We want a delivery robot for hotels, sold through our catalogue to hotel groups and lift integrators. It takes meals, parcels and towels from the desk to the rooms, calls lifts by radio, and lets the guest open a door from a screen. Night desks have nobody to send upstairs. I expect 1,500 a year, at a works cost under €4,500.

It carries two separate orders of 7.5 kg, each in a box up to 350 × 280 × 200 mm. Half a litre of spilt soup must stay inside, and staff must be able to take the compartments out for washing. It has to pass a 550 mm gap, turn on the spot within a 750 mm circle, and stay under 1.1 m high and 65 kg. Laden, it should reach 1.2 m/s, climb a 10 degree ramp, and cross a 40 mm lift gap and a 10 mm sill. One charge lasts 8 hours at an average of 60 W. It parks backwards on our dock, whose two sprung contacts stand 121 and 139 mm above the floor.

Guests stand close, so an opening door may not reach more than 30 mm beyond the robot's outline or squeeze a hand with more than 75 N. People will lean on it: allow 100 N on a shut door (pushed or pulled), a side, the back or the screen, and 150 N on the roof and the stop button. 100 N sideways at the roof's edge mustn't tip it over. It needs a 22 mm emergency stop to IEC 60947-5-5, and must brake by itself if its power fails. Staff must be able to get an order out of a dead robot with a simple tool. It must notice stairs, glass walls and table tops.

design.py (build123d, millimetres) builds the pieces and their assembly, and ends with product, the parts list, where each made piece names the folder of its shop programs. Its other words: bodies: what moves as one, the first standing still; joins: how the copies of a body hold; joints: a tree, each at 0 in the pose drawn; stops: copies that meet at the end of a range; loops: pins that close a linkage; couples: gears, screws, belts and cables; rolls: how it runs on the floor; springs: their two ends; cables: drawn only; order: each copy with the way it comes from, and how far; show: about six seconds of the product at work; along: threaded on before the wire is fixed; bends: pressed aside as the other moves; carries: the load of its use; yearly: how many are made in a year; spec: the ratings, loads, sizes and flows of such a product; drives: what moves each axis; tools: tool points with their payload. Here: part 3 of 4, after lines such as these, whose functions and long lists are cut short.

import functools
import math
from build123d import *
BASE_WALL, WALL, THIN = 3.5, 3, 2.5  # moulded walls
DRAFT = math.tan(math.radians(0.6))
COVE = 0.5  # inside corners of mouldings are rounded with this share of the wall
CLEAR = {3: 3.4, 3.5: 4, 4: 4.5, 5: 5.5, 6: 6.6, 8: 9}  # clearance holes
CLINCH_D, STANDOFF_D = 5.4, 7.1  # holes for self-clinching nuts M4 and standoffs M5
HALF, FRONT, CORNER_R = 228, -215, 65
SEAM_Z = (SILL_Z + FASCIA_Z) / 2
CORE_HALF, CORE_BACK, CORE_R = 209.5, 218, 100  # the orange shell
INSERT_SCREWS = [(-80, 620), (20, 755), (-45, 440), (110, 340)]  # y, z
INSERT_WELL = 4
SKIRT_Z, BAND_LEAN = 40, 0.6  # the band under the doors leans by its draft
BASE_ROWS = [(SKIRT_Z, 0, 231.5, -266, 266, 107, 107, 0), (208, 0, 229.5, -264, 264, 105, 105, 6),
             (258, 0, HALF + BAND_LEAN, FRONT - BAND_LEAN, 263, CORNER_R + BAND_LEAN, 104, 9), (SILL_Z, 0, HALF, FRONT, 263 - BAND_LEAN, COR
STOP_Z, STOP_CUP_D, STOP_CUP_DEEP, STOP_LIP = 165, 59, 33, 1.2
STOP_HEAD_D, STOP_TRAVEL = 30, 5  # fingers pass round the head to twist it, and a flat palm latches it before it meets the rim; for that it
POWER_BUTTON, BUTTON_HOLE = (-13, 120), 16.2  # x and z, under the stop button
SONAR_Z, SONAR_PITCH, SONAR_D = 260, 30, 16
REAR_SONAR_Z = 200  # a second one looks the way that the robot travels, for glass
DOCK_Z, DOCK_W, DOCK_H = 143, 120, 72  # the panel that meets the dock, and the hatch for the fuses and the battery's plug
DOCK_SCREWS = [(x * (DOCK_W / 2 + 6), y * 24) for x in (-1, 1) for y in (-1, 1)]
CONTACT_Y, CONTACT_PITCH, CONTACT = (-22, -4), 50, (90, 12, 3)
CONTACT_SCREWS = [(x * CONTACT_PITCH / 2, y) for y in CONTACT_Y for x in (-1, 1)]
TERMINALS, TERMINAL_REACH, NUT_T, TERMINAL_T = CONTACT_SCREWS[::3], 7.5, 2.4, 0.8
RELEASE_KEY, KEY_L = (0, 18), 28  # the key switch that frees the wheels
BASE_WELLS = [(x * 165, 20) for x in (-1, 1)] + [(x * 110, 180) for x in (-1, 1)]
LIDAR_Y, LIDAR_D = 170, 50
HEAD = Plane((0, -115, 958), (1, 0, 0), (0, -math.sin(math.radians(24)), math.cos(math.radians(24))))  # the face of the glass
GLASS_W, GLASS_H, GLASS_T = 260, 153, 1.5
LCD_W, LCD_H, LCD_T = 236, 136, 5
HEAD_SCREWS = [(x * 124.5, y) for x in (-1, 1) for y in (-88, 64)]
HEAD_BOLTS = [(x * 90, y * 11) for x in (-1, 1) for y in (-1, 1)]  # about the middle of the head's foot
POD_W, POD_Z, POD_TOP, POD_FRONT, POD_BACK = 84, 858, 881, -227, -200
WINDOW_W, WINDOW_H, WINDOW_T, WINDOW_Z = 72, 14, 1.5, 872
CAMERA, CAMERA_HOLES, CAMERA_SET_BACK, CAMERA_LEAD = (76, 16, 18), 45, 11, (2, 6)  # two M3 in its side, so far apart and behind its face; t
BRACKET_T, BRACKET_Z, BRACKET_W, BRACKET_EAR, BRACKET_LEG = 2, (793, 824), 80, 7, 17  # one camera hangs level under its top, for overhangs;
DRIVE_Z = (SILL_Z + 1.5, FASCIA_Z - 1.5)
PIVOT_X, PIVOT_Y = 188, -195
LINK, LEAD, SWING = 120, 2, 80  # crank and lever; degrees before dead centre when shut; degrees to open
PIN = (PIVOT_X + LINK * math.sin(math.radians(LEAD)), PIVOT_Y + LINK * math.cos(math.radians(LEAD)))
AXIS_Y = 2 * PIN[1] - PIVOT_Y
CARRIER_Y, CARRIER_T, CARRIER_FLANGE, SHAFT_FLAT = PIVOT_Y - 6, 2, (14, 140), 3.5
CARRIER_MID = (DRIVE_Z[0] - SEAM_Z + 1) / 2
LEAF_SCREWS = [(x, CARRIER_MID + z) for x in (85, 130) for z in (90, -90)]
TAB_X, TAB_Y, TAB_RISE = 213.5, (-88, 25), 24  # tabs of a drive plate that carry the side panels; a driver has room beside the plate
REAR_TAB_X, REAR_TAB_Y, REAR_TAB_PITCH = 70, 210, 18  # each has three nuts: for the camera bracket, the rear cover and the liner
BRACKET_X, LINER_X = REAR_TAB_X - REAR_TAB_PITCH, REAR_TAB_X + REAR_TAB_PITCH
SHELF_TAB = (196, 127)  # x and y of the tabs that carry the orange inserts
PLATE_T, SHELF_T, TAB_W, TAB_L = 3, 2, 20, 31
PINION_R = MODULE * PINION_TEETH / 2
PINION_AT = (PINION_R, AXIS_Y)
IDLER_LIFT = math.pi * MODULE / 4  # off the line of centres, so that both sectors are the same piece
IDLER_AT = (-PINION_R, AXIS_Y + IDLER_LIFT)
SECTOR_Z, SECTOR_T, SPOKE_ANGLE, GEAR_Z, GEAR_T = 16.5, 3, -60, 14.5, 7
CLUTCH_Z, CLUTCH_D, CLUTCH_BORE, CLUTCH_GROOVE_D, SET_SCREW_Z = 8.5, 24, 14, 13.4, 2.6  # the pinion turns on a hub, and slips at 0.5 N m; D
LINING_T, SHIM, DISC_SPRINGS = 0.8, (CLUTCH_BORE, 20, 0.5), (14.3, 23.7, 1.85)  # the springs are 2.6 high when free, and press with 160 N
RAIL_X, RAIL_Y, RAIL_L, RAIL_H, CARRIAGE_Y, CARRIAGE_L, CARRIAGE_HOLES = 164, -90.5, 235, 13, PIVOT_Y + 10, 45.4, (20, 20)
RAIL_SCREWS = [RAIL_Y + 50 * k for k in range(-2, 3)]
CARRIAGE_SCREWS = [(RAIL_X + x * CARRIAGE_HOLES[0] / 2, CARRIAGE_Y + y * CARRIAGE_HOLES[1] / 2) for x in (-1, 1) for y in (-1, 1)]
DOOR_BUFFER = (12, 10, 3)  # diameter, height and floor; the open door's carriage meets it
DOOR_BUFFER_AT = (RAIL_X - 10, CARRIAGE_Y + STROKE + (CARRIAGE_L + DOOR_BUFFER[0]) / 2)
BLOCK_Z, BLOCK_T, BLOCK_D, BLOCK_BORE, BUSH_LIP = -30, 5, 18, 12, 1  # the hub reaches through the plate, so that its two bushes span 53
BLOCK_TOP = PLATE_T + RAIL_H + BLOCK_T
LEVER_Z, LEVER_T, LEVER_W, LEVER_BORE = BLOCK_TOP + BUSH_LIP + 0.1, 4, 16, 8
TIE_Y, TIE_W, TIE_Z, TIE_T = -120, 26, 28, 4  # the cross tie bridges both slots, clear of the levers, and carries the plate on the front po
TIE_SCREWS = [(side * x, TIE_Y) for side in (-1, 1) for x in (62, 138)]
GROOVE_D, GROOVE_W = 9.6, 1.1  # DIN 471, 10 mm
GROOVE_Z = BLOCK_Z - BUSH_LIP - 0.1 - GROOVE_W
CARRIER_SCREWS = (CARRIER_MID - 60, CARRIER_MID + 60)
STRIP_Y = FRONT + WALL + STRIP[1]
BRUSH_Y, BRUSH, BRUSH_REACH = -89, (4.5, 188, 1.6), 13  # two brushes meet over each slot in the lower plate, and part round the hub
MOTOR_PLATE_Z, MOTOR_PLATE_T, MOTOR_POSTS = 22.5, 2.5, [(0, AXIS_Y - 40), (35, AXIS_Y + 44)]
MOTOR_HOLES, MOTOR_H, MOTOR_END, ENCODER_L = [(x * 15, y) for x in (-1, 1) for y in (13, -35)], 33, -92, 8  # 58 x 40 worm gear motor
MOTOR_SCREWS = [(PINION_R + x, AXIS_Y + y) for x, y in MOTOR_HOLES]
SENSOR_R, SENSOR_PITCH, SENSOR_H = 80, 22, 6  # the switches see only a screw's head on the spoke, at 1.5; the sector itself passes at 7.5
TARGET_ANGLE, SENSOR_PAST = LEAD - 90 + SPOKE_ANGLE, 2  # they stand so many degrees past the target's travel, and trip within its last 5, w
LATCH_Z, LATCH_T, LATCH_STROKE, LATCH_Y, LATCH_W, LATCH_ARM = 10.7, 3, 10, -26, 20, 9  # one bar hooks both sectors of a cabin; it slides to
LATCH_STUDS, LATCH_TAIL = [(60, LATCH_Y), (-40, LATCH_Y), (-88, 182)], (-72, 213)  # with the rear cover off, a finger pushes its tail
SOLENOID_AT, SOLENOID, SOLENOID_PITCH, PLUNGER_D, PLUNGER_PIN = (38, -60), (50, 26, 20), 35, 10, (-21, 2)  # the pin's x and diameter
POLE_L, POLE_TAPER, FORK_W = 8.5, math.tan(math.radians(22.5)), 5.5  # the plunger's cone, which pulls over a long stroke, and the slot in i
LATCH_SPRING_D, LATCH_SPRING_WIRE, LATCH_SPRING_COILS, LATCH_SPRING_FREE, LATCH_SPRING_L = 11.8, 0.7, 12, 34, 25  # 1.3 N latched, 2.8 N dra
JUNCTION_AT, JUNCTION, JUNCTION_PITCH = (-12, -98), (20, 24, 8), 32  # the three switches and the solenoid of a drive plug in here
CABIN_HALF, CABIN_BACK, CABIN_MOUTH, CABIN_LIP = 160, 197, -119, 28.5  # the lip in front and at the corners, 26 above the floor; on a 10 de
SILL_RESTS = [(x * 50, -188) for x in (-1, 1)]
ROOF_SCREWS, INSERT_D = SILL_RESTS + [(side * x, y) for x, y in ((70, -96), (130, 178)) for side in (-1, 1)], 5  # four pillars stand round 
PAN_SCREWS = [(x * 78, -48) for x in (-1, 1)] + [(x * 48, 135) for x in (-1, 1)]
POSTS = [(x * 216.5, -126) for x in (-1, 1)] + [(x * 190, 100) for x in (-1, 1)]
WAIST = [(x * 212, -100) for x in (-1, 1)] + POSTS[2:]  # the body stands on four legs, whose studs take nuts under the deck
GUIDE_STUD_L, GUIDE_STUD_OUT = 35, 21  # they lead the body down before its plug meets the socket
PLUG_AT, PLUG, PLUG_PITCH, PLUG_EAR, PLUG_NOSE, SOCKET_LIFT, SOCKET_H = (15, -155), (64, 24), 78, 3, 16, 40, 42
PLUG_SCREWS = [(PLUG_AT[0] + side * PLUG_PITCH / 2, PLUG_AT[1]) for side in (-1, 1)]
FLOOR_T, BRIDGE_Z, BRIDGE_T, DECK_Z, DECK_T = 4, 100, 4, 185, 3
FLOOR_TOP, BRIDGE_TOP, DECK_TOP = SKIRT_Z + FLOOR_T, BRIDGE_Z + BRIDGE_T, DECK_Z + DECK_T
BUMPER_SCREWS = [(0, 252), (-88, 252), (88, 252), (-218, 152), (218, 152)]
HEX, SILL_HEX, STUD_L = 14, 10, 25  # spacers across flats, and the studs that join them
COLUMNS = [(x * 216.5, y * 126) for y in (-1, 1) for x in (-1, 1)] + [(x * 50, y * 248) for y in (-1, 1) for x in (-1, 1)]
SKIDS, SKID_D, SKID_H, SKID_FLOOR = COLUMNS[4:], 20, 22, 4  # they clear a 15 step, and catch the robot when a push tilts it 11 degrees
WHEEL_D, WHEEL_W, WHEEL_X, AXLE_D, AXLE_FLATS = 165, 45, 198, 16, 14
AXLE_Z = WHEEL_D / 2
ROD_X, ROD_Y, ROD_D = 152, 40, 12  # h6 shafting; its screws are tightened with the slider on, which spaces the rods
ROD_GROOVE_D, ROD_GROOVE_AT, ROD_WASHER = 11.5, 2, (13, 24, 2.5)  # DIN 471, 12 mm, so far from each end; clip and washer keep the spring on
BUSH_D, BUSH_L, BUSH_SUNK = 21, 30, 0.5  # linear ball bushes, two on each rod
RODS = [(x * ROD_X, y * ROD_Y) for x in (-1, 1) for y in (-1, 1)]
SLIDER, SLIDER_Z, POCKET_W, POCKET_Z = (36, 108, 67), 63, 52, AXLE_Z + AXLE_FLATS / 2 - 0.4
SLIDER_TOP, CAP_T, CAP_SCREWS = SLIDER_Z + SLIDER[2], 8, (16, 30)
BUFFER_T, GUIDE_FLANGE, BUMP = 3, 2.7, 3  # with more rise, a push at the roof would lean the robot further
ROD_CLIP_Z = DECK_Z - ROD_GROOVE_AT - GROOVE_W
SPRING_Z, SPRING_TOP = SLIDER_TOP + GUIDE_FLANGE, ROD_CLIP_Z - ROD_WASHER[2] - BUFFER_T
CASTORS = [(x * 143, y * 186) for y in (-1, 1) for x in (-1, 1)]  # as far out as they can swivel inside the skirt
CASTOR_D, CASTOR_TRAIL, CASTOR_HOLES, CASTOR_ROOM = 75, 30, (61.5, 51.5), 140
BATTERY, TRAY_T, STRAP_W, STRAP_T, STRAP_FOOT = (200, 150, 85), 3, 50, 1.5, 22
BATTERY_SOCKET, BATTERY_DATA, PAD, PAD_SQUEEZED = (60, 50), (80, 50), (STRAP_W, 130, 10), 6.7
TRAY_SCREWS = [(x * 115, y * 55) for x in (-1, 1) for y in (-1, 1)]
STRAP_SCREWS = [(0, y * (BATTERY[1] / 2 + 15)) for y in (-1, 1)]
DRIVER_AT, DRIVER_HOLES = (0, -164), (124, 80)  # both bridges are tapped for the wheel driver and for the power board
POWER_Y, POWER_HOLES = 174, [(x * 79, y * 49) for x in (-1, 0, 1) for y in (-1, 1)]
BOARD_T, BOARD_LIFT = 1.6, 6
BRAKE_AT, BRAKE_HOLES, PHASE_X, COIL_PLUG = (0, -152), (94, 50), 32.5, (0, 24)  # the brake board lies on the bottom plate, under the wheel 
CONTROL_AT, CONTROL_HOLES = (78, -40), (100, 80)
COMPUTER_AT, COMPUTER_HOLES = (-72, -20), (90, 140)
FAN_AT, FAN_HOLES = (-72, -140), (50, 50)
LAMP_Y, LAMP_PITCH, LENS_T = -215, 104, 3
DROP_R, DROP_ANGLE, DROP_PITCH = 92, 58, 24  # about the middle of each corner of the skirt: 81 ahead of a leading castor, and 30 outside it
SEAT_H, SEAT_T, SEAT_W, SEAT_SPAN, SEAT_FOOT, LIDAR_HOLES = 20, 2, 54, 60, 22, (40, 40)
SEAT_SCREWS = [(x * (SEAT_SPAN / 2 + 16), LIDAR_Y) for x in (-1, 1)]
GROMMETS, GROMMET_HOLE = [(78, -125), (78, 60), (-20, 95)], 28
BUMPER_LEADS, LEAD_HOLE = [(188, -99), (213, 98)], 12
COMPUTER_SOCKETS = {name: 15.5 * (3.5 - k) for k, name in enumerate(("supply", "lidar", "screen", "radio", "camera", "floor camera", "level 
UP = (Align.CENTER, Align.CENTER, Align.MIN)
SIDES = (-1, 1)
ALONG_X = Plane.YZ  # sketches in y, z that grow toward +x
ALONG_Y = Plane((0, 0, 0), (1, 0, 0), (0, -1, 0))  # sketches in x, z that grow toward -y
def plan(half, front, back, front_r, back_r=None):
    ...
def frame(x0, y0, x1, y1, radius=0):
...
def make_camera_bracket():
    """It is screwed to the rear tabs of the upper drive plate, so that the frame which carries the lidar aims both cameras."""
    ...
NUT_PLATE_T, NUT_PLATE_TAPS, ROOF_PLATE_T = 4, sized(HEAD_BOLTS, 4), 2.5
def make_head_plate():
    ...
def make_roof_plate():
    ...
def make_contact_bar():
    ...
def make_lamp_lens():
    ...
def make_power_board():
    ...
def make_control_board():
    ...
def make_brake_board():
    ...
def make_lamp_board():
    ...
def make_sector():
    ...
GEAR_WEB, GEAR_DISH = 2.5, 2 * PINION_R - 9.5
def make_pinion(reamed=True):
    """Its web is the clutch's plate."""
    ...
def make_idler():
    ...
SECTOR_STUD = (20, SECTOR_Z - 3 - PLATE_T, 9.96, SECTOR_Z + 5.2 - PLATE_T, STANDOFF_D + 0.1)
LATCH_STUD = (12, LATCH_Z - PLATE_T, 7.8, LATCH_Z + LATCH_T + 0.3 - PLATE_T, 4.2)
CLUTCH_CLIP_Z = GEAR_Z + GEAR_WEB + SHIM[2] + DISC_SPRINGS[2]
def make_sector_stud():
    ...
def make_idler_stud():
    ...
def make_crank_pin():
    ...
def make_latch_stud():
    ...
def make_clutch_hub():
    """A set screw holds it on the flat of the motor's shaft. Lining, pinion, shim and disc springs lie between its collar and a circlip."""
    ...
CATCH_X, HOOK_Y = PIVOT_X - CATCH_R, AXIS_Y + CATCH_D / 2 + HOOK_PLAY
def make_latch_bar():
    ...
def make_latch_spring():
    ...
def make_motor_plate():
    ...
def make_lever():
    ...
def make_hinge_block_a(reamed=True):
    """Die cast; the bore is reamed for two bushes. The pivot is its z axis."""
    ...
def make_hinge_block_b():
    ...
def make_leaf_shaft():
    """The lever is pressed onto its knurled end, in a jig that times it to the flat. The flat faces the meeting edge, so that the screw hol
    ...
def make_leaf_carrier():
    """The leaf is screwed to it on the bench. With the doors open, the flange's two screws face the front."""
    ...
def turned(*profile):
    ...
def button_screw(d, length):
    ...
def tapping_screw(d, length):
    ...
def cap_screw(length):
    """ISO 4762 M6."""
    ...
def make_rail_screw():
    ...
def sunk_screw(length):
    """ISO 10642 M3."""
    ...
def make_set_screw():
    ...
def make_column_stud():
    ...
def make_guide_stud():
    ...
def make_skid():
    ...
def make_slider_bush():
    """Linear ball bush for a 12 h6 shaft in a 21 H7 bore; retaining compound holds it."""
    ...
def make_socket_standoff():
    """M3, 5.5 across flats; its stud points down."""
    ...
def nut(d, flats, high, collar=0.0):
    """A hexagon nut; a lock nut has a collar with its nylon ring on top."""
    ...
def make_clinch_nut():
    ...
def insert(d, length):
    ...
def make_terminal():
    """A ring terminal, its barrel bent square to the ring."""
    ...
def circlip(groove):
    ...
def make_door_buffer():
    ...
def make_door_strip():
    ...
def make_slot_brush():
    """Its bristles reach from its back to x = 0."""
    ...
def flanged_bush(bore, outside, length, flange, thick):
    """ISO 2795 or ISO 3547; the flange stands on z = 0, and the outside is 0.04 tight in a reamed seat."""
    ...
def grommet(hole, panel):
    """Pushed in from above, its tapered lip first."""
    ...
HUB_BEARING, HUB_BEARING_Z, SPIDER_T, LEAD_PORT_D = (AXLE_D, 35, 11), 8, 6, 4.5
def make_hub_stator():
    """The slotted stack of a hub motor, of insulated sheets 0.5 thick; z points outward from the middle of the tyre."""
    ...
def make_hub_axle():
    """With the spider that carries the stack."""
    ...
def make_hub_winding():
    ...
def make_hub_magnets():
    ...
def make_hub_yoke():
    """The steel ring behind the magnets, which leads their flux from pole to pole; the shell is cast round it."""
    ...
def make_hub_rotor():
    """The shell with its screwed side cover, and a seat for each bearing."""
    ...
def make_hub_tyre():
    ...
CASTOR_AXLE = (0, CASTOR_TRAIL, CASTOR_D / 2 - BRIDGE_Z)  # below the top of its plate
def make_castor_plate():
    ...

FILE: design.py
def make_castor_fork():
    _, trail, axle = CASTOR_AXLE
    with BuildPart() as fork:
        with BuildSketch(Plane.XZ):
            with Locations((0, -111.5)):
                RectangleRounded(37, 200, 6)
                RectangleRounded(32, 195, 3.5, mode=Mode.SUBTRACT)
        extrude(amount=80, both=True)
        add(prism([(-25, -11, 0), (25, -11, 0), (trail + 12, axle - 10, 10), (trail - 10, axle - 10, 10), (-25, -20, 0)], -30, 30, on=ALONG_X), mode=Mode.INTERSECT)
        add(turned((0, -11.5), (25, -11.5), (23, -6.7), (0, -6.7)))  # lower race
        add(peg(at(0, 0, -20), 10.2, 20), mode=Mode.SUBTRACT)
        add(peg(at(-20, trail, axle, (1, 0, 0)), 8, 40))
        for side in SIDES:
            with BuildSketch(at(side * 18.5, trail, axle, (side, 0, 0))):
                RegularPolygon(6.5, 6, major_radius=False)
            extrude(amount=5)
    return fork.part


def make_castor_wheel():
    with BuildPart() as wheel:
        Cylinder(CASTOR_D / 2, 25)
        fillet(wheel.edges().filter_by(GeomType.CIRCLE), 4)
        with Locations((0, 0, -12.5), (0, 0, 12.5)):
            Cylinder(26, 12, mode=Mode.SUBTRACT)
        Cylinder(9, 31.6)
        Hole(4.1)
    return wheel.part


def rail_section(length, play):
    w, n = 6 + play, 5 + play
    half = [(w, -play, 0), (w, 3.6, 0), (n, 4.6, 0), (n, 5.4, 0), (w, 6.4, 0), (w, 8 + play, 0)]
    return prism(both(half), -length / 2, length / 2, on=ALONG_Y)


def make_rail():
    with BuildPart() as rail:
        add(rail_section(RAIL_L, 0))
        with Locations((0, 0, 8)):
            with GridLocations(1, 25, 1, 9):
                CounterBoreHole(1.75, 3, 4.5)
    return rail.part


def make_carriage():
    with BuildPart() as carriage:
        with Locations((0, 0, 3)):
            Box(27, 32.4, RAIL_H - 3, align=UP)
            Box(26, CARRIAGE_L, RAIL_H - 3.5, align=UP)
        add(rail_section(CARRIAGE_L + 2, 0.1), mode=Mode.SUBTRACT)
        with Locations((0, 0, RAIL_H)):
            with GridLocations(*CARRIAGE_HOLES, 2, 2):
                Hole(1.5, 3.5)
    return carriage.part


def make_door_gearbox():
    """Worm gear motor, 58 x 40: the mounting face is z = 0, the shaft points to -z and the motor to -y."""
    with BuildPart() as case:
        add(prism(plan(20, -40, 18, 3), 0, MOTOR_H))
        add(peg(at(0, 0, -1), 13, 1))
        add(peg(at(0, MOTOR_END, MOTOR_H / 2, (0, 1, 0)), 31.5, 52))
        add(peg(at(0, MOTOR_END - ENCODER_L, MOTOR_H / 2, (0, 1, 0)), 30, ENCODER_L))
        add(peg(at(0, 0, -1), 8.1, 30), mode=Mode.SUBTRACT)
        add([peg(at(x, y, 0), 4, 6) for x, y in MOTOR_HOLES], mode=Mode.SUBTRACT)
    return case.part


def make_door_motor_shaft():
    with BuildPart() as shaft:
        add(peg(at(0, 0, -15), 7.98, 43.9))
        add(prism(frame(-5, 3, 5, 5), -15, -3), mode=Mode.SUBTRACT)
    return shaft.part


def eared_box(size, ears, holes, d, sockets=()):
    """A unit on z = 0 with a base of the ears' size, and sockets (x, y, z, length, width, height) on its sides."""
    with BuildPart() as unit:
        add(prism(plan(size[0] / 2, -size[1] / 2, size[1] / 2, 2), 0, size[2]))
        add(prism(plan(ears[0] / 2, -ears[1] / 2, ears[1] / 2, 3), 0, ears[2]))
        with Locations(*holes):
            Hole(d / 2)
        for x, y, z, *box in sockets:
            with Locations((x, y, z)):
                Box(*box)
    return unit.part


def make_door_sensor():
    return eared_box((15, 12, SENSOR_H), (SENSOR_PITCH + 7, 11, 3), [(x * SENSOR_PITCH / 2, 0) for x in SIDES], CLEAR[3])


def make_junction_box():
    return eared_box(JUNCTION, (10, JUNCTION_PITCH + 8, 3), [(0, y * JUNCTION_PITCH / 2) for y in SIDES], CLEAR[3])


PLUNGER_Z, SOLENOID_FACE, PLUNGER_IN = PLATE_T + SOLENOID[2] / 2, SOLENOID_AT[0] - SOLENOID[0] / 2, 26


def make_latch_solenoid():
    mouth, bore, deep = at(-SOLENOID[0] / 2, 0, PLUNGER_Z - PLATE_T, (1, 0, 0)), PLUNGER_D + 0.2, PLUNGER_IN + LATCH_STROKE + 0.2
    with BuildPart() as solenoid:
        add(eared_box(SOLENOID, (12, SOLENOID_PITCH + 8, 3), [(0, y * SOLENOID_PITCH / 2) for y in SIDES], CLEAR[3]))
        add(peg(mouth, bore, deep), mode=Mode.SUBTRACT)
        add(peg(mouth.offset(deep), bore, POLE_L, POLE_TAPER), mode=Mode.SUBTRACT)
    return solenoid.part


def make_latch_plunger():
    """Along the drive's x, with a collar for the spring and a fork for the bar."""
    (pin, d), seat = PLUNGER_PIN, SOLENOID_FACE - LATCH_SPRING_L
    with BuildPart() as plunger:
        add(peg(at(pin - 3.5, 0, 0, (1, 0, 0)), PLUNGER_D, SOLENOID_FACE + PLUNGER_IN - pin + 3.5))
        add(peg(at(SOLENOID_FACE + PLUNGER_IN, 0, 0, (1, 0, 0)), PLUNGER_D, POLE_L, POLE_TAPER))
        add(peg(at(seat, 0, 0, (-1, 0, 0)), LATCH_SPRING_D + 1, 1))
        with Locations((pin, 0, 0)):
            Box(10, PLUNGER_D, FORK_W, mode=Mode.SUBTRACT)
            Hole(d / 2)
    return plunger.part


def make_latch_pin():
    with BuildPart() as pin:
        Cylinder(PLUNGER_PIN[1] / 2, PLUNGER_D, align=UP)
    return pin.part


def make_drop_sensor():
    return eared_box((16, 13, 16), (DROP_PITCH + 8, 12, 2.5), [(x * DROP_PITCH / 2, 0) for x in SIDES], CLEAR[3])


def make_wheel_driver():
    sockets = [(x, 46, 16, 22, 6, 10) for x in (-40, 0, 40)] + [(56, 0, 16, 6, 16, 10)]
    return eared_box((112, 90, 31), (134, 92, 2.5), grid((0, 0), DRIVER_HOLES), CLEAR[3], sockets)


def make_computer():
    with BuildPart() as computer:
        add(eared_box((116, 126, 34), (116, 152, 2.5), grid((0, 0), COMPUTER_HOLES), CLEAR[3], [(58, y, 18, 4, 14, 12) for y in COMPUTER_SOCKETS.values()]))
        with Locations((0, 0, 34)):
            with GridLocations(9, 1, 12, 1):
                Box(2.5, 120, 8, align=UP)
    return computer.part


def make_radio():
    return eared_box((80, 58, 24), (108, 20, 3), [(x, 0) for x, _ in PAN_SCREWS[2:]], CLEAR[3], [(x, 29, 12, 14, 4, 11) for x in (-12, 12)])


PLUG_H = DRIVE_Z[0] - PLATE_T - DECK_TOP - SOCKET_LIFT - SOCKET_H - 1


def plug_nose():
    """One corner is cut off as a key."""
    x, y = PLUG[0] / 2 - 4, PLUG[1] / 2 - 4
    return [(-x, -y, 2), (x, -y, 2), (x, y - 5, 0), (x - 5, y, 0), (-x, y, 2)]


def connector_body(height):
    return eared_box((*PLUG, height), (PLUG_PITCH + 9, 12, PLUG_EAR), [(x * PLUG_PITCH / 2, 0) for x in SIDES], CLEAR[3])


def make_body_plug():
    with BuildPart() as plug:
        add(connector_body(PLUG_H))
        add(prism(plug_nose(), PLUG_H, PLUG_H + PLUG_NOSE - 3))
        add(prism(plug_nose(), PLUG_H + PLUG_NOSE - 3, PLUG_H + PLUG_NOSE, 0, 0.5))  # its lead-in
    return plug.part


def make_base_socket():
    with BuildPart() as socket:
        add(connector_body(SOCKET_H))
        add(prism([(x, -y, r) for x, y, r in plug_nose()], SOCKET_H - PLUG_NOSE, SOCKET_H, 0.3), mode=Mode.SUBTRACT)
    return socket.part


def make_fan():
    with BuildPart() as fan:
        add(prism(plan(30, -30, 30, 4), 0, 15))
        Hole(28.5)
        with GridLocations(*FAN_HOLES, 2, 2):
            Hole(CLEAR[3] / 2)
        Cylinder(13, 14, align=UP)
        with PolarLocations(21, 4):
            Box(18, 3, 2, align=UP)
        with Locations((0, 0, 8.5)):
            with PolarLocations(19.5, 7):
                Box(16, 12, 1, rotation=(35, 0, 0))
    return fan.part


LIDAR_Z = DECK_TOP + SEAT_H


def make_lidar():
    with BuildPart() as lidar:
        add(prism(plan(27, -27, 27, 6), 0, 38))
        add(turned((0, 38), (LIDAR_D / 2, 38), (LIDAR_D / 2, 50), (LIDAR_D / 2 - 2, 63), (LIDAR_D / 2 - 4, 65), (0, 65)))
        add(prism(frame(-6, -31, 6, -26), 8, 16))
        add([peg(at(x, y, 0), 3, 6) for x, y in grid((0, 0), LIDAR_HOLES)], mode=Mode.SUBTRACT)
    return lidar.part


def make_battery():
    with BuildPart() as pack:
        Box(*BATTERY, align=UP)
        fillet(pack.edges(), 4)
        with Locations((*BATTERY_SOCKET, BATTERY[2])):
            Box(16, 9, 8, align=UP)  # XT60 socket
        with Locations((*BATTERY_DATA, BATTERY[2])):
            Box(10, 6, 8, align=UP)  # CAN socket
    return pack.part


def make_battery_pad():
    """The strap squeezes it by a third."""
    with BuildPart() as pad:
        Box(*PAD, align=UP)
    return pad.part

def make_sonar():
    """Sender and receiver on their board; z points out through the skirt."""
    with BuildPart() as sonar:
        add(prism(plan(25, -10, 10, 2), -16.6, -15))
        add([peg(at(x * SONAR_PITCH / 2, 0, -15), SONAR_D, 15) for x in SIDES])
        add([peg(at(x * SONAR_PITCH / 2, 0, -0.6), SONAR_D - 2.5, 1) for x in SIDES], mode=Mode.SUBTRACT)
        add(prism(frame(-6, -9, 6, -4), -22, -16))
    return sonar.part


def make_stop_body():
    with BuildPart() as body:
        add(turned((0, 5), (9.2, 5), (9.2, 11), (14.75, 11), (14.75, 0), (11, 0), (11, -13), (0, -13)))
    return body.part


def make_stop_head():
    with BuildPart() as head:
        add(peg(at(0, 0, 20), STOP_HEAD_D, 19))
        fillet(head.edges().group_by(Axis.Z)[-1], 6)
        add(peg(at(0, 0, 10.2), 18.2, 10))
    return head.part


def make_stop_nut():
    return turned((11, -2), (14.5, -2), (14.5, -8), (11, -8))


def make_stop_contacts():
    with BuildPart() as contacts:
        add(prism(plan(14.75, -14.75, 14.75, 2), -19, -13))
        add([prism(frame(x * 5 - 4.85, -19, x * 5 + 4.85, 19), -47, -19) for x in SIDES])
    return contacts.part


def make_push_button():
    return turned((0, 1.2), (6, 1.2), (6.2, 1.6), (8.5, 1.6), (9, 0), (8, 0), (8, -18), (6, -18), (6, -24), (0, -24))


def make_key_switch():
    with BuildPart() as switch:
        add(turned((0, 2), (8, 2), (9, 1), (9, 0), (8, 0), (8, -18), (7, -18), (7, -KEY_L), (0, -KEY_L)))
        add(prism(frame(-1, -4, 1, 4), -10, 2), mode=Mode.SUBTRACT)  # keyway
    return switch.part


def make_button_nut():
    with BuildPart() as nut:
        with BuildSketch():
            RegularPolygon(9.5, 6, major_radius=False)
        extrude(amount=-3)
        Hole(8)
    return nut.part


def make_screen_glass():
    with BuildPart() as glass:
        add(prism(plan(GLASS_W / 2, -GLASS_H / 2, GLASS_H / 2, 3), -GLASS_T, 0))
    return glass.part


def make_screen_module():
    """The LCD with the screen's computer on its back."""
    back = -GLASS_T - LCD_T
    with BuildPart() as module:
        add(prism(plan(LCD_W / 2, -LCD_H / 2, LCD_H / 2, 1), back, -GLASS_T))
        add(prism(plan(60, -45, 25, 2), back - 4, back))
        add([prism(frame(-18, -22, 18, 14), back - 10, back - 4), prism(frame(-20, -44, -6, -32), back - 10, back - 4), prism(frame(6, -44, 20, -32), back - 10, back - 4)])
    return module.part


def make_camera():
    with BuildPart() as camera:
        add(prism(plan(CAMERA[0] / 2, -CAMERA[1] / 2, CAMERA[1] / 2, 3), -CAMERA[2], 0))
        add([peg(Plane(screw).offset(-5), 3, 5) for screw in CAMERA_SCREWS], mode=Mode.SUBTRACT)
        add([peg(at(x, 1.5, -1.5), 7, 2) for x in (-25, 0, 25)], mode=Mode.SUBTRACT)
    return camera.part


def make_speaker():
    return turned((20, 0), (20, 2), (11, 4), (11, 5.5), (0, 5.5), (0, 1.5), (8, 2), (17.5, 0))


def make_microphones():
    with BuildPart() as bar:
        add(prism(plan(58, -5, 5, 1), 0, 2.5))
        with Locations((0, 0, 2.5)):
            with GridLocations(20, 1, 6, 1):
                Box(4, 3, 1.2, align=UP)
    return bar.part


# ---------------------------------------------------------------- where everything goes

FLIP, FLATS_OUT = Rot(180, 0, 0), Rot(0, 0, 30)
DRIVES = [Pos(0, 0, DRIVE_Z[0]) * Rot(0, 180, 0), Pos(0, 0, DRIVE_Z[1])]  # lower, upper
DOORS = [(drive, side) for drive in DRIVES for side in (1, -1)]
STOP = on_skirt(-1, STOP_Z).location * Pos(0, 0, STOP_LIP)
STOP_PANEL = STOP * Pos(0, 0, -STOP_CUP_DEEP)
DOCK = on_skirt(1, DOCK_Z).location
KEY, BUTTON = DOCK * Pos(*RELEASE_KEY, THIN), on_skirt(-1, POWER_BUTTON[1]).location * Pos(POWER_BUTTON[0], 0)
TRAILING = Rot(0, 0, 180)
STUDS = [(COLUMNS, BRIDGE_Z + BRIDGE_T / 2), (POSTS, SEAM_Z), (WAIST[2:], DRIVE_Z[0] - PLATE_T / 2)]
CASTOR_SCREWS = [hole for castor in CASTORS for hole in grid(castor, CASTOR_HOLES)]
LID_Z = [z + LINER_H for z in LINER_FLOORS]
LINER_SCREWS = [(side * LINER_X, z + LINER_SCREW_Z) for z in LINER_FLOORS for side in SIDES]
LINER_WASHER, LINER_WALL_Y = 0.8, CABIN_BACK + DRAFT * (LINER_SCREW_Z - THIN)
LATCH_WASHER, LATCH_TOP = (4.3, 12, 1.6), PLATE_T + LATCH_STUD[3]
LAMP_Z = FLOOR_TOP + BOARD_LIFT
SONAR_Y, REAR_SONAR_Y = FRONT - 4.5, BASE_ROWS[1][4]
BOARD_SEATS = [(POWER_SCREWS, BRIDGE_TOP), (grid(CONTROL_AT, CONTROL_HOLES), DECK_TOP), (BRAKE_SCREWS, FLOOR_TOP)]
MOTOR_Z = MOTOR_PLATE_Z + MOTOR_PLATE_T
HEAD_FOOT = ROOF.location * Pos(0, FOOT_V, 0)
HEAD_INSIDE = HEAD.location * HEAD_SLOPE.location * Pos(0, 0, THIN)


def facing(x, y, z, way):
    return at(x, y, z, way).location


def on_wheel(side):
    return Plane((side * WHEEL_X, 0, AXLE_Z), (0, side, 0), (side, 0, 0)).location


def flat_link(side, x, y, z, thickness, angle):
    """Places a flat piece of the right door; for the left door it is turned over."""
    return (Pos() if side > 0 else Pos(0, 0, 2 * z + thickness) * Rot(0, 180, 0)) * Pos(x, y, z) * Rot(0, 0, angle)


def carrier_place(side):
    return Plane((side * PIVOT_X, CARRIER_Y - CARRIER_T, CARRIER_MID), (-side, 0, 0), (0, 1, 0)).location


def each(piece, places):
    return [place * piece for place in places]


def level(places, z, turn=Rot()):
    return [Pos(x, y, z) * turn for x, y in places]


def in_drives(places):
    return [drive * place for drive in DRIVES for place in places]


def in_doors(places):
    """places: the right door's (x, y, z, turn) in the frame of its drive."""
    return [drive * Pos(side * x, y, z) * turn for drive, side in DOORS for x, y, z, turn in places]


def upright(x, y, z):
    return [(x, y, z, Rot())]


TO_FRONT, TO_REAR = Rot(90, 0, 0), Rot(-90, 0, 0)

if __name__ == "__main__":
    assembly = Compound(children=[
        Pos(0, 0, SKIRT_Z) * make_bottom_plate(),  # Bottom plate-1
        *each(make_low_spacer(), level(COLUMNS, FLOOR_TOP, FLATS_OUT)),  # Low spacer
        *each(make_guide_rod(), level(RODS, FLOOR_TOP)),  # Guide rod
        *each(button_screw(6, 16), level(COLUMNS[:4] + RODS, SKIRT_Z, FLIP)),  # Floor screw
        *each(make_skid(), level(SKIDS, SKIRT_Z)),  # Skid
        *each(button_screw(6, 20), level(SKIDS, SKIRT_Z - SKID_FLOOR, FLIP)),  # Skid screw
        *each(ring(11.5, 26, BUFFER_T), level(RODS, FLOOR_TOP) + level(RODS, SPRING_TOP)),  # Buffer
        *each(make_wheel_slider(), level([(side * ROD_X, 0) for side in SIDES], SLIDER_Z)),  # Wheel slider
        *each(make_slider_bush(), level(RODS, SLIDER_TOP - BUSH_SUNK - BUSH_L) + level(RODS, SLIDER_Z + BUSH_SUNK)),  # Slider bush
        *each(make_hub_axle(), map(on_wheel, SIDES)),  # Hub axle
        *each(make_hub_stator(), map(on_wheel, SIDES)),  # Hub stator
        *each(make_hub_rotor(), map(on_wheel, SIDES)),  # Hub rotor
        *each(make_hub_yoke(), map(on_wheel, SIDES)),  # Hub yoke
        *each(make_hub_tyre(), map(on_wheel, SIDES)),  # Hub tyre
        *each(make_hub_winding(), map(on_wheel, SIDES)),  # Hub winding
        *each(make_hub_magnets(), map(on_wheel, SIDES)),  # Hub magnets
        *each(ring(AXLE_D + 0.02, *HUB_BEARING[1:]), [on_wheel(side) * turn * Pos(0, 0, HUB_BEARING_Z) for side in SIDES for turn in (Rot(), FLIP)]),  # Hub bearing
        *each(make_axle_cap(), level([(side * ROD_X, 0) for side in SIDES], AXLE_Z + AXLE_FLATS / 2)),  # Axle cap
        *each(cap_screw(20), level([hole for side in SIDES for hole in grid((side * ROD_X, 0), CAP_SCREWS)], AXLE_Z + AXLE_FLATS / 2 + CAP_T)),  # Cap screw
        *each(make_spring_guide(), level(RODS, SLIDER_TOP)),  # Spring guide
        *each(make_spring(), level(RODS, SPRING_Z)),  # Spring
        *each(ring(*ROD_WASHER), level(RODS, SPRING_TOP + BUFFER_T)),  # Rod washer
        *each(circlip(ROD_GROOVE_D), level(RODS, ROD_CLIP_Z)),  # Rod circlip
        Pos(0, LAMP_Y, SKIRT_Z - LENS_T) * make_lamp_lens(),  # Lamp lens-1
        Pos(0, LAMP_Y, LAMP_Z + BOARD_T) * FLIP * make_lamp_board(),  # Lamp board-1
        *each(button_screw(3, 20), level(LAMP_SCREWS, LAMP_Z + BOARD_T)),  # Lamp screw
        *each(nut(3, 5.5, NUT_T, 1.6), level(LAMP_SCREWS, SKIRT_Z - LENS_T, FLIP)),  # Lamp nut
        *each(make_drop_sensor(), [Pos(0, 0, BRIDGE_TOP) * place for place in DROPS]),  # Drop sensor
        *each(button_screw(3, 6), level(DROP_SCREWS + DRIVER_SCREWS, BRIDGE_TOP + 2.5)),  # Unit screw
        *each(make_castor_bridge(), [Pos(0, 0, BRIDGE_Z) * Rot(0, 0, turn) for turn in (180, 0)]),  # Castor bridge
        *each(make_castor_plate(), level(CASTORS, BRIDGE_Z)),  # Castor plate
        *each(make_castor_fork(), level(CASTORS, BRIDGE_Z, TRAILING)),  # Castor fork
        *each(make_castor_wheel(), level(CASTORS, BRIDGE_Z, TRAILING * Pos(CASTOR_AXLE) * Rot(0, 90, 0))),  # Castor wheel
        *each(button_screw(8, 16), level(CASTOR_SCREWS, BRIDGE_Z - 2.5, FLIP)),  # Castor screw
        *each(nut(8, 13, 6.8, 2.4), level(CASTOR_SCREWS, BRIDGE_TOP)),  # Castor nut
        *each(make_column_stud(), [place for places, z in STUDS for place in level(places, z + STUD_L / 2)]),  # Column stud
        *each(make_mid_spacer(), level(COLUMNS, BRIDGE_TOP, FLATS_OUT)),  # Mid spacer
        Pos(*DRIVER_AT, BRIDGE_TOP) * make_wheel_driver(),  # Wheel driver-1
        Pos(0, POWER_Y, BRIDGE_TOP + BOARD_LIFT) * make_power_board(),  # Power board-1
        Pos(*BRAKE_AT, FLOOR_TOP + BOARD_LIFT) * make_brake_board(),  # Brake board-1
        *each(ring(3.2, 6, BOARD_LIFT), [place for places, z in [*BOARD_SEATS, (LAMP_SCREWS, FLOOR_TOP)] for place in level(places, z)]),  # Board spacer
        *each(button_screw(3, 12), [place for places, z in BOARD_SEATS for place in level(places, z + BOARD_LIFT + BOARD_T)]),  # Board screw
        Pos(0, 0, DECK_Z) * make_deck(),  # Deck-1
        *each(make_clinch_nut(), level(BASE_WELLS, DECK_Z, FLIP)),  # Deck nut
        *each(grommet(GROMMET_HOLE, DECK_T), level(GROMMETS, DECK_Z)),  # Grommet
        *each(grommet(LEAD_HOLE, FLOOR_T), level(BUMPER_LEADS, SKIRT_Z)),  # Lead grommet
        *each(make_tie_spacer(), level(WAIST[:2], DECK_TOP, FLATS_OUT)),  # Tie spacer
        *each(make_waist_spacer(), level(WAIST[2:], DECK_TOP, FLATS_OUT)),  # Waist spacer
        *each(make_sill_spacer(), level(SILL_RESTS, DECK_TOP)),  # Sill spacer
        *each(make_guide_stud(), level(WAIST, DECK_TOP - GUIDE_STUD_OUT, FLIP)),  # Guide stud
        *each(make_socket_standoff(), level(PLUG_SCREWS, DECK_TOP)),  # Socket standoff
        Pos(*PLUG_AT, DECK_TOP + SOCKET_LIFT) * make_base_socket(),  # Base socket-1
        Pos(*PLUG_AT, DRIVE_Z[0] - PLATE_T) * FLIP * make_body_plug(),  # Body plug-1
        *each(button_screw(3, 6), level(PLUG_SCREWS, DECK_TOP + SOCKET_LIFT + PLUG_EAR) + level(PLUG_SCREWS, DRIVE_Z[0] - PLATE_T - PLUG_EAR, FLIP)),  # Plug screw
        *each(button_screw(6, 16), level(COLUMNS + RODS, DECK_TOP)),  # Deck screw
        *each(button_screw(4, 12), level(SILL_RESTS, DECK_Z, FLIP)),  # Spacer screw
        Pos(*CONTROL_AT, DECK_TOP + BOARD_LIFT) * make_control_board(),  # Control board-1
        Pos(*COMPUTER_AT, DECK_TOP) * make_computer(),  # Computer-1
        *each(button_screw(3, 6), level(grid(COMPUTER_AT, COMPUTER_HOLES), DECK_TOP + 2.5) + level(SEAT_SCREWS, DECK_TOP + SEAT_T)),  # Mount screw
        Pos(*FAN_AT, DECK_TOP) * make_fan(),  # Fan-1
        *each(button_screw(3, 20), level(grid(FAN_AT, FAN_HOLES), DECK_TOP + 15)),  # Fan screw
        Pos(0, LIDAR_Y, DECK_TOP) * make_lidar_seat(),  # Lidar seat-1
        Pos(0, LIDAR_Y, LIDAR_Z) * make_lidar(),  # Lidar-1
        *each(button_screw(3, 6), level(grid((0, LIDAR_Y), LIDAR_HOLES), LIDAR_Z - SEAT_T, FLIP)),  # Lidar screw
        Pos() * make_base_shell(),  # Base shell-1
        *each(button_screw(4, 8), level(BASE_WELLS, DECK_TOP + WALL)),  # Shell screw
        *each(make_sonar(), [Pos(0, SONAR_Y, SONAR_Z) * TO_FRONT, Pos(0, REAR_SONAR_Y, REAR_SONAR_Z) * TRAILING * TO_FRONT]),  # Sonar
        STOP * make_stop_cup(),  # Stop cup-1
        STOP_PANEL * make_stop_body(),  # Stop body-1
        STOP_PANEL * make_stop_head(),  # Stop head-1
        STOP_PANEL * make_stop_nut(),  # Stop nut-1
        STOP_PANEL * make_stop_contacts(),  # Stop contacts-1
        DOCK * make_dock_panel(),  # Dock panel-1
        *each(insert(3, 4), [DOCK * place for place in level(DOCK_SCREWS, 0)]),  # Dock insert
        *each(button_screw(3, 6), [DOCK * place for place in level(DOCK_SCREWS, THIN)]),  # Dock screw
        *each(make_contact_bar(), [DOCK * Pos(0, y, THIN) for y in CONTACT_Y]),  # Contact bar
        *each(sunk_screw(12), [DOCK * place for place in level(CONTACT_SCREWS, THIN + CONTACT[2] - 0.04)]),  # Contact screw
        *each(nut(3, 5.5, NUT_T), [DOCK * place for place in level(CONTACT_SCREWS, 0, FLIP) + level(TERMINALS, -NUT_T - TERMINAL_T, FLIP)]),  # Contact nut
        *each(make_terminal(), [DOCK * place for place in level(TERMINALS, -NUT_T, FLIP)]),  # Terminal
        BUTTON * make_push_button(),  # Push button-1
        BUTTON * Pos(0, 0, -BASE_WALL) * make_button_nut(),  # Button nut-1
        KEY * make_key_switch(),  # Key switch-1
        KEY * Pos(0, 0, -THIN) * make_button_nut(),  # Key nut-1
        *each(make_drive_plate(), DRIVES),  # Drive plate
        *each(ring(5, STANDOFF_D, 20), in_doors(upright(PIVOT_X, AXIS_Y, 0))),  # Sector standoff
        *each(make_clinch_nut(), [Pos(x, LINER_SEAT_Y, z) * TO_FRONT for x, z in sorted(REAR_SCREWS, key=lambda place: place[1]) + BRACKET_SCREWS]),  # Tab nut
        *each(make_slot_brush(), [DRIVES[0] * Pos(side * PIVOT_X, BRUSH_Y, PLATE_T) * turn for side in (1, -1) for turn in (Rot(), TRAILING)]),  # Slot brush
        *each(make_rail(), in_doors(upright(RAIL_X, RAIL_Y, PLATE_T))),  # Rail
        *each(make_carriage(), in_doors(upright(RAIL_X, CARRIAGE_Y, PLATE_T))),  # Carriage
        *each(ring(3.1, 5.6, 1), in_doors([(RAIL_X, y, PLATE_T + 3.5, Rot()) for y in RAIL_SCREWS])),  # Rail washer
        *each(make_rail_screw(), in_doors([(RAIL_X, y, PLATE_T + 4.5, Rot()) for y in RAIL_SCREWS])),  # Rail screw
        *each(make_door_buffer(), in_doors(upright(*DOOR_BUFFER_AT, PLATE_T))),  # Door buffer
        *each(button_screw(3, 6), in_doors(upright(*DOOR_BUFFER_AT, PLATE_T + DOOR_BUFFER[2]))),  # Buffer screw
        *each(make_hinge_block_a(), in_drives([Pos(PIVOT_X, PIVOT_Y, 0)])),  # Hinge block A
        *each(make_hinge_block_b(), in_drives([Pos(-PIVOT_X, PIVOT_Y, 0)])),  # Hinge block B
        *each(sunk_screw(8), in_doors([(x, y, BLOCK_TOP - 0.04, Rot()) for x, y in CARRIAGE_SCREWS])),  # Block screw
        *each(flanged_bush(10, BLOCK_BORE, 7, 18, BUSH_LIP), in_doors([(PIVOT_X, PIVOT_Y, BLOCK_TOP, Rot()), (PIVOT_X, PIVOT_Y, BLOCK_Z, FLIP)])),  # Hinge bush
        *each(make_leaf_shaft(), [drive * Pos(side * PIVOT_X, PIVOT_Y, 0) * Rot(0, 0, -side * 90) for drive, side in DOORS]),  # Leaf shaft
        *each(circlip(GROOVE_D), in_doors(upright(PIVOT_X, PIVOT_Y, GROOVE_Z + 0.05))),  # Circlip
        *each(make_lever(), [drive * flat_link(side, PIVOT_X, PIVOT_Y, LEVER_Z, LEVER_T, 90 - LEAD) for drive, side in DOORS]),  # Lever
        *each(flanged_bush(6, LEVER_BORE, 4, 12, BUSH_LIP), in_doors([(*PIN, LEVER_Z, FLIP)])),  # Lever bush
        *each(make_sector_stud(), in_doors(upright(PIVOT_X, AXIS_Y, PLATE_T))),  # Sector stud
        *each(make_sector(), [drive * flat_link(side, PIVOT_X, AXIS_Y, SECTOR_Z, SECTOR_T, LEAD - 90) for drive, side in DOORS]),  # Sector
        *each(flanged_bush(10, 16, 8, 22, 3), in_doors([(PIVOT_X, AXIS_Y, SECTOR_Z, FLIP)])),  # Sector bush
        *each(make_crank_pin(), in_doors(upright(*PIN, SECTOR_Z + SECTOR_T))),  # Crank pin
        *each(button_screw(3, 8), in_doors([(*PIN, SECTOR_Z, FLIP)])),  # Crank screw
        *each(ring(5.3, 15, 1.2), in_doors(upright(PIVOT_X, AXIS_Y, PLATE_T + SECTOR_STUD[3]))),  # Sector washer
        *each(button_screw(5, 10), in_doors(upright(PIVOT_X, AXIS_Y, PLATE_T + SECTOR_STUD[3] + 1.2))),  # Sector screw
        *each(make_door_sensor(), in_drives([Pos(x, y, PLATE_T) * Rot(0, 0, angle) for x, y, angle in SENSORS])),  # Door sensor
        *each(cap_screw(8), in_doors([(PIVOT_X + polar(SENSOR_R, TARGET_ANGLE)[0], AXIS_Y + polar(SENSOR_R, TARGET_ANGLE)[1], SECTOR_Z, FLIP)])),  # Target screw
        *each(cap_screw(8), in_doors([(CATCH_X, AXIS_Y, SECTOR_Z, FLIP)])),  # Catch screw
        *each(button_screw(3, 6), in_drives(level(SENSOR_SCREWS, PLATE_T + 3))),  # Sensor screw
        *each(make_latch_stud(), in_drives(level(LATCH_STUDS, PLATE_T))),  # Latch stud
        *each(make_latch_bar(), in_drives([Pos(0, 0, LATCH_Z)])),  # Latch bar
        *each(ring(*LATCH_WASHER), in_drives(level(LATCH_STUDS, LATCH_TOP))),  # Latch washer
        *each(button_screw(4, 16), in_drives(level(LATCH_STUDS, LATCH_TOP + LATCH_WASHER[2]))),  # Latch screw
        *each(make_latch_solenoid(), in_drives(level([SOLENOID_AT], PLATE_T))),  # Latch solenoid
        *each(make_latch_plunger(), in_drives([Pos(0, SOLENOID_AT[1], PLUNGER_Z)])),  # Latch plunger
        *each(make_latch_spring(), in_drives([facing(SOLENOID_FACE, SOLENOID_AT[1], PLUNGER_Z, (-1, 0, 0))])),  # Latch spring
        *each(make_latch_pin(), in_drives([Pos(PLUNGER_PIN[0], SOLENOID_AT[1], PLUNGER_Z - PLUNGER_D / 2)])),  # Latch pin
        *each(make_junction_box(), in_drives(level([JUNCTION_AT], PLATE_T))),  # Junction box
        *each(button_screw(3, 6), in_drives(level(LOCK_SCREWS, PLATE_T + 3))),  # Lock screw
        *each(make_idler_stud(), in_drives(level([IDLER_AT, *MOTOR_POSTS], PLATE_T))),  # Idler stud
        *each(make_idler(), in_drives(level([IDLER_AT], GEAR_Z, Rot(0, 0, -math.degrees(IDLER_LIFT / PINION_R))))),  # Idler
        *each(make_pinion(), in_drives(level([PINION_AT], GEAR_Z))),  # Pinion
        *each(make_clutch_hub(), in_drives(level([PINION_AT], CLUTCH_Z))),  # Clutch hub
        *each(ring(CLUTCH_BORE, CLUTCH_D, LINING_T), in_drives(level([PINION_AT], GEAR_Z - LINING_T))),  # Clutch lining
        *each(ring(*SHIM), in_drives(level([PINION_AT], GEAR_Z + GEAR_WEB))),  # Clutch shim
        *each(ring(*DISC_SPRINGS), in_drives(level([PINION_AT], GEAR_Z + GEAR_WEB + SHIM[2]))),  # Clutch springs
        *each(circlip(CLUTCH_GROOVE_D), in_drives(level([PINION_AT], CLUTCH_CLIP_Z))),  # Clutch circlip
        *each(make_set_screw(), in_drives([Pos(PINION_R, AXIS_Y + 8, CLUTCH_Z + SET_SCREW_Z) * TO_REAR])),  # Set screw
        *each(make_motor_plate(), in_drives([Pos(0, 0, MOTOR_PLATE_Z)])),  # Motor plate
        *each(make_door_gearbox(), in_drives(level([PINION_AT], MOTOR_Z))),  # Door motor
        *each(make_door_motor_shaft(), in_drives(level([PINION_AT], MOTOR_Z))),  # Door motor shaft
        *each(button_screw(4, 8), in_drives(level(MOTOR_SCREWS, MOTOR_PLATE_Z, FLIP))),  # Motor screw
        *each(button_screw(3, 25), in_drives(level([IDLER_AT, *MOTOR_POSTS], MOTOR_Z))),  # Motor plate screw
        *each(ring(5, STANDOFF_D, 20), in_drives(level(TIE_SCREWS, 0))),  # Tie standoff
        *each(ring(7.4, 14, TIE_Z - PLATE_T), in_drives(level(TIE_SCREWS, PLATE_T))),  # Tie tube
        *each(ring(6.4, 12, TIE_Z - PLATE_T), in_drives(level(POSTS[:2], PLATE_T))),  # Post tube
        *each(make_cross_tie(), in_drives([Pos(0, 0, TIE_Z)])),  # Cross tie
        *each(button_screw(5, 20), in_drives(level(TIE_SCREWS, TIE_Z + TIE_T))),  # Tie screw
        Pos() * make_belly_pan(),  # Belly pan-1
        *each(button_screw(3, 6), level(PAN_SCREWS, DRIVE_Z[0] - PLATE_T - WALL, FLIP)),  # Pan screw
        Pos(0, PAN_SCREWS[2][1], DRIVE_Z[1] + PLATE_T) * make_radio(),  # Radio-1
        *each(button_screw(3, 6), level(PAN_SCREWS[2:], DRIVE_Z[1] + PLATE_T + 3)),  # Radio screw
        *each(make_frame_post(), [place for z in LINER_FLOORS for place in level(POSTS, z - LINER_FOOT, FLATS_OUT)]),  # Frame post
        Pos(0, 0, SEAM_Z - SHELF_T / 2) * make_shelf(),  # Shelf-1
        *each(button_screw(6, 16), level(POSTS[2:], DRIVE_Z[1] + PLATE_T)),  # Post screw
        *each(button_screw(6, 45), in_drives(level(POSTS[:2], TIE_Z + TIE_T))),  # Long post screw
        *each(button_screw(6, 16), level(WAIST[:2], DRIVE_Z[0] - TIE_Z)),  # Leg screw
        *each(nut(6, 10, 5.2, 1.8), level(WAIST, DECK_Z, FLIP)),  # Waist nut
        Pos() * make_side_panel_left(),  # Side panel left-1
        Pos() * make_side_panel_right(),  # Side panel right-1
        Pos() * make_side_insert_left(),  # Side insert left-1

        Pos() * make_side_insert_right(),  # Side insert right-1
        *each(tapping_screw(3.5, 9.5), [facing(side * (CORE_HALF + INSERT_WELL - 2), y, z, (-side, 0, 0)) for side in SIDES for y, z in INSERT_SCREWS]),  # Insert screw
        *each(tapping_screw(3.5, 13), [facing(side * (TAB_X - PLATE_T), y, z, (-side, 0, 0)) for side in SIDES for y, z in SIDE_SCREWS]),  # Side screw
        *each(tapping_screw(3.5, 9.5), [facing(side * (SHELF_TAB[0] - SHELF_T), SHELF_TAB[1], SHELF_SCREW_Z, (-side, 0, 0)) for side in SIDES]),  # Shelf screw
        *each(make_liner(), [Pos(0, 0, z) for z in LINER_FLOORS]),  # Liner
        *each(make_liner_lid(), [Pos(0, 0, z) for z in LID_Z]),  # Liner lid
        *each(make_door_strip(), [Pos(0, STRIP_Y, z + (1 + COVE) * THIN) for z in LINER_FLOORS] + [Pos(0, STRIP_Y, z + 0.4 - LID_RIM) for z in LID_Z]),  # Door strip
        *each(make_clinch_nut(), [Pos(x, LINER_SEAT_Y + t, z) * TO_REAR for (x, z), t in zip(LINER_SCREWS, (SHELF_T, SHELF_T, PLATE_T, PLATE_T))]),  # Liner nut
        *each(ring(4.3, 9, LINER_WASHER), [Pos(x, LINER_WALL_Y, z) * TO_FRONT for x, z in LINER_SCREWS]),  # Liner washer
        *each(button_screw(4, 16), [Pos(x, LINER_WALL_Y - LINER_WASHER, z) * TO_FRONT for x, z in LINER_SCREWS]),  # Liner screw
        Pos() * make_top_cover(),  # Top cover-1
        *each(insert(4, 8), level(ROOF_SCREWS, DRIVE_Z[1] + PLATE_T, FLIP)),  # Roof insert
        *each(button_screw(4, 12), level(ROOF_SCREWS, DRIVE_Z[1], FLIP)),  # Roof screw
        Pos() * make_camera_pod(),  # Camera pod-1
        *each(make_camera_window(), [Pos(0, POD_FRONT + 1, WINDOW_Z) * TO_FRONT, *(window.location for window in REAR_WINDOWS)]),  # Camera window
        *each(make_camera(), [Pos(0, POD_FRONT + 2, (POD_Z + POD_TOP) / 2 + 0.5) * TO_FRONT, FLOOR_EYE.location, LEVEL_EYE.location]),  # Camera
        Pos() * make_camera_bracket(),  # Camera bracket-1
        *each(button_screw(3, 6), [eye.location * screw * Pos(0, 0, BRACKET_T) for eye in (FLOOR_EYE, LEVEL_EYE) for screw in CAMERA_SCREWS]),  # Camera screw
        *each(button_screw(4, 8), [Pos(x, REAR_TAB_Y + BRACKET_T, z) * TO_REAR for x, z in BRACKET_SCREWS]),  # Bracket screw
        HEAD.location * make_head_front(),  # Head front-1
        HEAD.location * make_head_back(),  # Head back-1
        HEAD.location * make_screen_glass(),  # Screen glass-1
        HEAD.location * make_screen_module(),  # Screen module-1
        *each(tapping_screw(2.9, 9.5), [HEAD.location * place for place in level(HEAD_SCREWS, HEAD_BOSS_W - THIN, FLIP)]),  # Head screw
        *each(make_speaker(), [HEAD_INSIDE * Pos(side * SPEAKER_X, SPEAKER_V, 0) for side in SIDES]),  # Speaker
        HEAD_INSIDE * Pos(0, MIC_V, 0) * make_microphones(),  # Microphones-1
        HEAD_FOOT * Pos(0, 0, THIN) * make_head_plate(),  # Head plate-1
        HEAD_FOOT * Pos(0, 0, -WALL - ROOF_PLATE_T) * make_roof_plate(),  # Roof plate-1
        *each(button_screw(4, 12), [HEAD_FOOT * place for place in level(HEAD_BOLTS, -WALL - ROOF_PLATE_T, FLIP)]),  # Head bolt
        *each(make_leaf_carrier(), [drive * carrier_place(side) for drive, side in DOORS]),  # Leaf carrier
        *each(button_screw(4, 10), [drive * facing(side * (PIVOT_X - SHAFT_FLAT - CARRIER_T), PIVOT_Y, z, (-side, 0, 0)) for drive, side in DOORS for z in CARRIER_SCREWS]),  # Carrier screw
        *each(make_leaf_a(), DRIVES),  # Leaf A
        *each(make_leaf_b(), DRIVES),  # Leaf B
        *each(tapping_screw(3.5, 9.5), in_doors([(x, CARRIER_Y, z, TO_REAR) for x, z in LEAF_SCREWS])),  # Leaf screw
        Pos() * make_rear_cover(),  # Rear cover-1
        *each(button_screw(4, 8), [Pos(x, REAR_TAB_Y + THIN, z) * TO_REAR for x, z in REAR_SCREWS]),  # Rear screw
        *each(make_bumper(), [Rot(0, 0, turn) for turn in (180, 0)]),  # Bumper
        *each(make_bumper_switch(), [Rot(0, 0, turn) for turn in (180, 0)]),  # Bumper switch
        *each(button_screw(4, 8), level([(x * way, y * way) for way in SIDES for x, y in BUMPER_SCREWS], SKIRT_Z - WALL, FLIP)),  # Bumper screw
        Pos(0, 0, SKIRT_Z - TRAY_T) * make_battery_tray(),  # Battery tray-1
        Pos(0, 0, SKIRT_Z) * make_battery(),  # Battery-1
        Pos(0, 0, SKIRT_Z + BATTERY[2]) * make_battery_pad(),  # Battery pad-1
        Pos(0, 0, SKIRT_Z) * Rot(0, 0, 90) * make_battery_strap(),  # Battery strap-1
        *each(button_screw(3, 5), level(STRAP_SCREWS, SKIRT_Z + STRAP_T)),  # Strap screw
        *each(button_screw(4, 8), level(TRAY_SCREWS, SKIRT_Z - TRAY_T, FLIP)),  # Tray screw
    ])


# ---------------------------------------------------------------- the product

GREY, ORANGE = "#c8cbca plastic", "#ee6412 plastic"
ROWS = ("lower", "upper")
HANDS = ("left", "right")
DOOR_NAMES = [f"{row} {hand}" for row, hands in zip(ROWS, (HANDS, HANDS[::-1])) for hand in hands]


def made(material, finish, *names):
    return {name: {"folder": name.lower().replace(" ", "_"), "material": material, "finish": finish} for name in names}


def bought(what, *names, **more):
    return {name: {"bought": what, **more} for name in names}


def tapped(places, z, to, d=3, pitch=0.5):
    return [{"male": False, "d": d, "pitch": pitch, "from": [x, y, z], "to": [x, y, to]} for x, y in places]


def copies(name, first, last=None):
    return [f"{name}-{k}" for k in range(first, (last or first) + 1)]


def share(name, index, count):
    """The copies that belong to one of several like assemblies."""
    return copies(name, index * count + 1, (index + 1) * count)


def put(names, way=(0, 0, 1), travel=40):
    return {"put": [names] if isinstance(names, str) else names, "from": list(way), "travel": travel}


def point(place, x, y, z):
    return list((place * Pos(x, y, z)).position)


def way_of(place, x, y, z):
    return list((place * Pos(x, y, z)).position - place.position)


DOWN, FORE, AFT = (0, 0, -1), (0, -1, 0), (0, 1, 0)
HUB_MOTOR = "hub servo motor 6.5 inch, 24 V 200 W, 8 N m, N38H magnets, Hall sensors and 1024-line encoder"
CASTOR = "plate castor 100 high that swivels, 75 mm polyurethane wheel, 75 kg"
RAIL = "profile rail and carriage miniature 12, long, 235 long, 3.72 kN"
DOOR_MOTOR = "self-locking worm gear motor 24 V 14 W, 30 rpm, 1.8 N m, with Hall encoder, 8 mm shaft with a flat"
SOLENOID_UNIT = "pull solenoid 12 V 12 W at 25 % duty, stroke 10, 3 N at full stroke, with mounting ears and a forked 10 mm plunger with a conical pole"
STOP_BUTTON = "emergency stop button 22 mm, 30 mm head, twist release, 2 NC"
PUSH_BUTTON = "latching push button 16 mm, flush, 36 V 5 A, with a plug"
KEY_SWITCH = "key switch 16 mm, 2 NO, 36 V 1 A, key trapped while on, with a plug"
SCREEN = "touchscreen 10.1 inch with Android computer and audio amplifier, 12 V 8 W"
BRONZE = {"material": "sintered bronze", "finish": "bronze"}
COMPOSITE = {"material": "mild steel strip with sintered bronze and PTFE lining", "finish": "tin-plated steel"}

# Machine screws and studs that have no lock nut or spring washer are bought with a nylon locking patch, which the standard names leave out
pieces = {
    **made("ABS", GREY, "Side panel left", "Side panel right", "Top cover", "Head front", "Head back", "Camera pod", "Leaf A", "Leaf B"),
    **made("ABS V0", GREY, "Base shell", "Stop cup"),  # with pan and dock panel, the fire enclosure round the pack and the power board
    **made("ABS", ORANGE, "Side insert left", "Side insert right", "Rear cover"),
    **made("ABS", "#e4e4e2 plastic", "Liner", "Liner lid"),
    **made("ABS V0", "black plastic", "Belly pan", "Dock panel"),
    **made("TPU", "black rubber", "Bumper"),
    **made("acetal (POM)", "white plastic", "Idler", "Spring guide"),
    **made("acrylic", "#141416 plastic", "Camera window"),
    **made("acrylic", "#7fa8ff plastic", "Lamp lens"),
    **made("mild steel S235", "zinc steel", "Bottom plate", "Castor bridge", "Deck", "Battery tray", "Battery strap", "Axle cap", "Shelf", "Sector", "Lever",
           "Motor plate", "Leaf carrier", "Head plate", "Roof plate", "Lidar seat", "Camera bracket", "Drive plate", "Cross tie", "Latch bar"),
    **made("aluminium 6061-T6", "aluminium", "Low spacer", "Mid spacer", "Waist spacer", "Tie spacer", "Sill spacer", "Frame post", "Wheel slider"),
    **made("zinc", "zinc", "Hinge block A", "Hinge block B", "Pinion"),
    **made("stainless steel 303", "stainless steel", "Crank pin", "Sector stud", "Idler stud", "Latch stud", "Clutch hub"),
    **made("stainless steel 420", "stainless steel", "Leaf shaft"),  # the bar is bought quenched and tempered, 600 MPa yield
    **made("hardened shaft steel", "ground steel", "Guide rod"),
    **made("spring steel", "blackened steel", "Spring", "Latch spring"),
    **made("brass C260", "nickel", "Contact bar"),
    **made("FR4", "green", "Power board", "Control board", "Brake board", "Lamp board"),
    **bought(HUB_MOTOR, "Hub axle", material="steel", finish="steel", grams=340),
    **bought(HUB_MOTOR, "Hub stator", material="electrical steel M400-50A", finish="steel", grams=810),
    **bought(HUB_MOTOR, "Hub winding", material="copper", finish="copper", grams=390),
    **bought(HUB_MOTOR, "Hub magnets", material="steel", finish="nickel", grams=180),
    **bought(HUB_MOTOR, "Hub bearing", material="bearing steel", finish="ground steel", grams=44),
    **bought(HUB_MOTOR, "Hub rotor", material="aluminium", finish="dark grey paint", grams=490),
    **bought(HUB_MOTOR, "Hub yoke", material="mild steel", finish="steel", grams=330),
    **bought(HUB_MOTOR, "Hub tyre", material="rubber", finish="black rubber", grams=420),
    **bought(CASTOR, "Castor plate", material="zinc steel", finish="zinc steel", grams=153),
    **bought(CASTOR, "Castor fork", material="zinc steel", finish="zinc steel", grams=194),
    **bought(CASTOR, "Castor wheel", material="rubber", finish="dark grey plastic", grams=87),
    **bought(RAIL, "Rail", material="bearing steel", finish="ground steel", grams=153),
    **bought(RAIL, "Carriage", material="bearing steel", finish="ground steel", grams=54, threads=tapped(grid((0, 0), CARRIAGE_HOLES), RAIL_H, RAIL_H - 3.5)),
    **bought(DOOR_MOTOR, "Door motor", material="zinc alloy", finish="zinc", grams=345, threads=tapped(MOTOR_HOLES, 0, 6, 4, 0.7)),
    **bought(DOOR_MOTOR, "Door motor shaft", material="steel", finish="steel", grams=17),
    **bought(SOLENOID_UNIT, "Latch solenoid", material="zinc steel", finish="zinc steel", grams=100),
    **bought(SOLENOID_UNIT, "Latch plunger", material="steel", finish="nickel", grams=38),
    **bought(STOP_BUTTON, "Stop body", material="pa6", finish="black plastic", grams=14, threads=[{"male": True, "d": 22, "pitch": 1.5, "from": [0, 0, -13], "to": [0, 0, -0.5]}]),
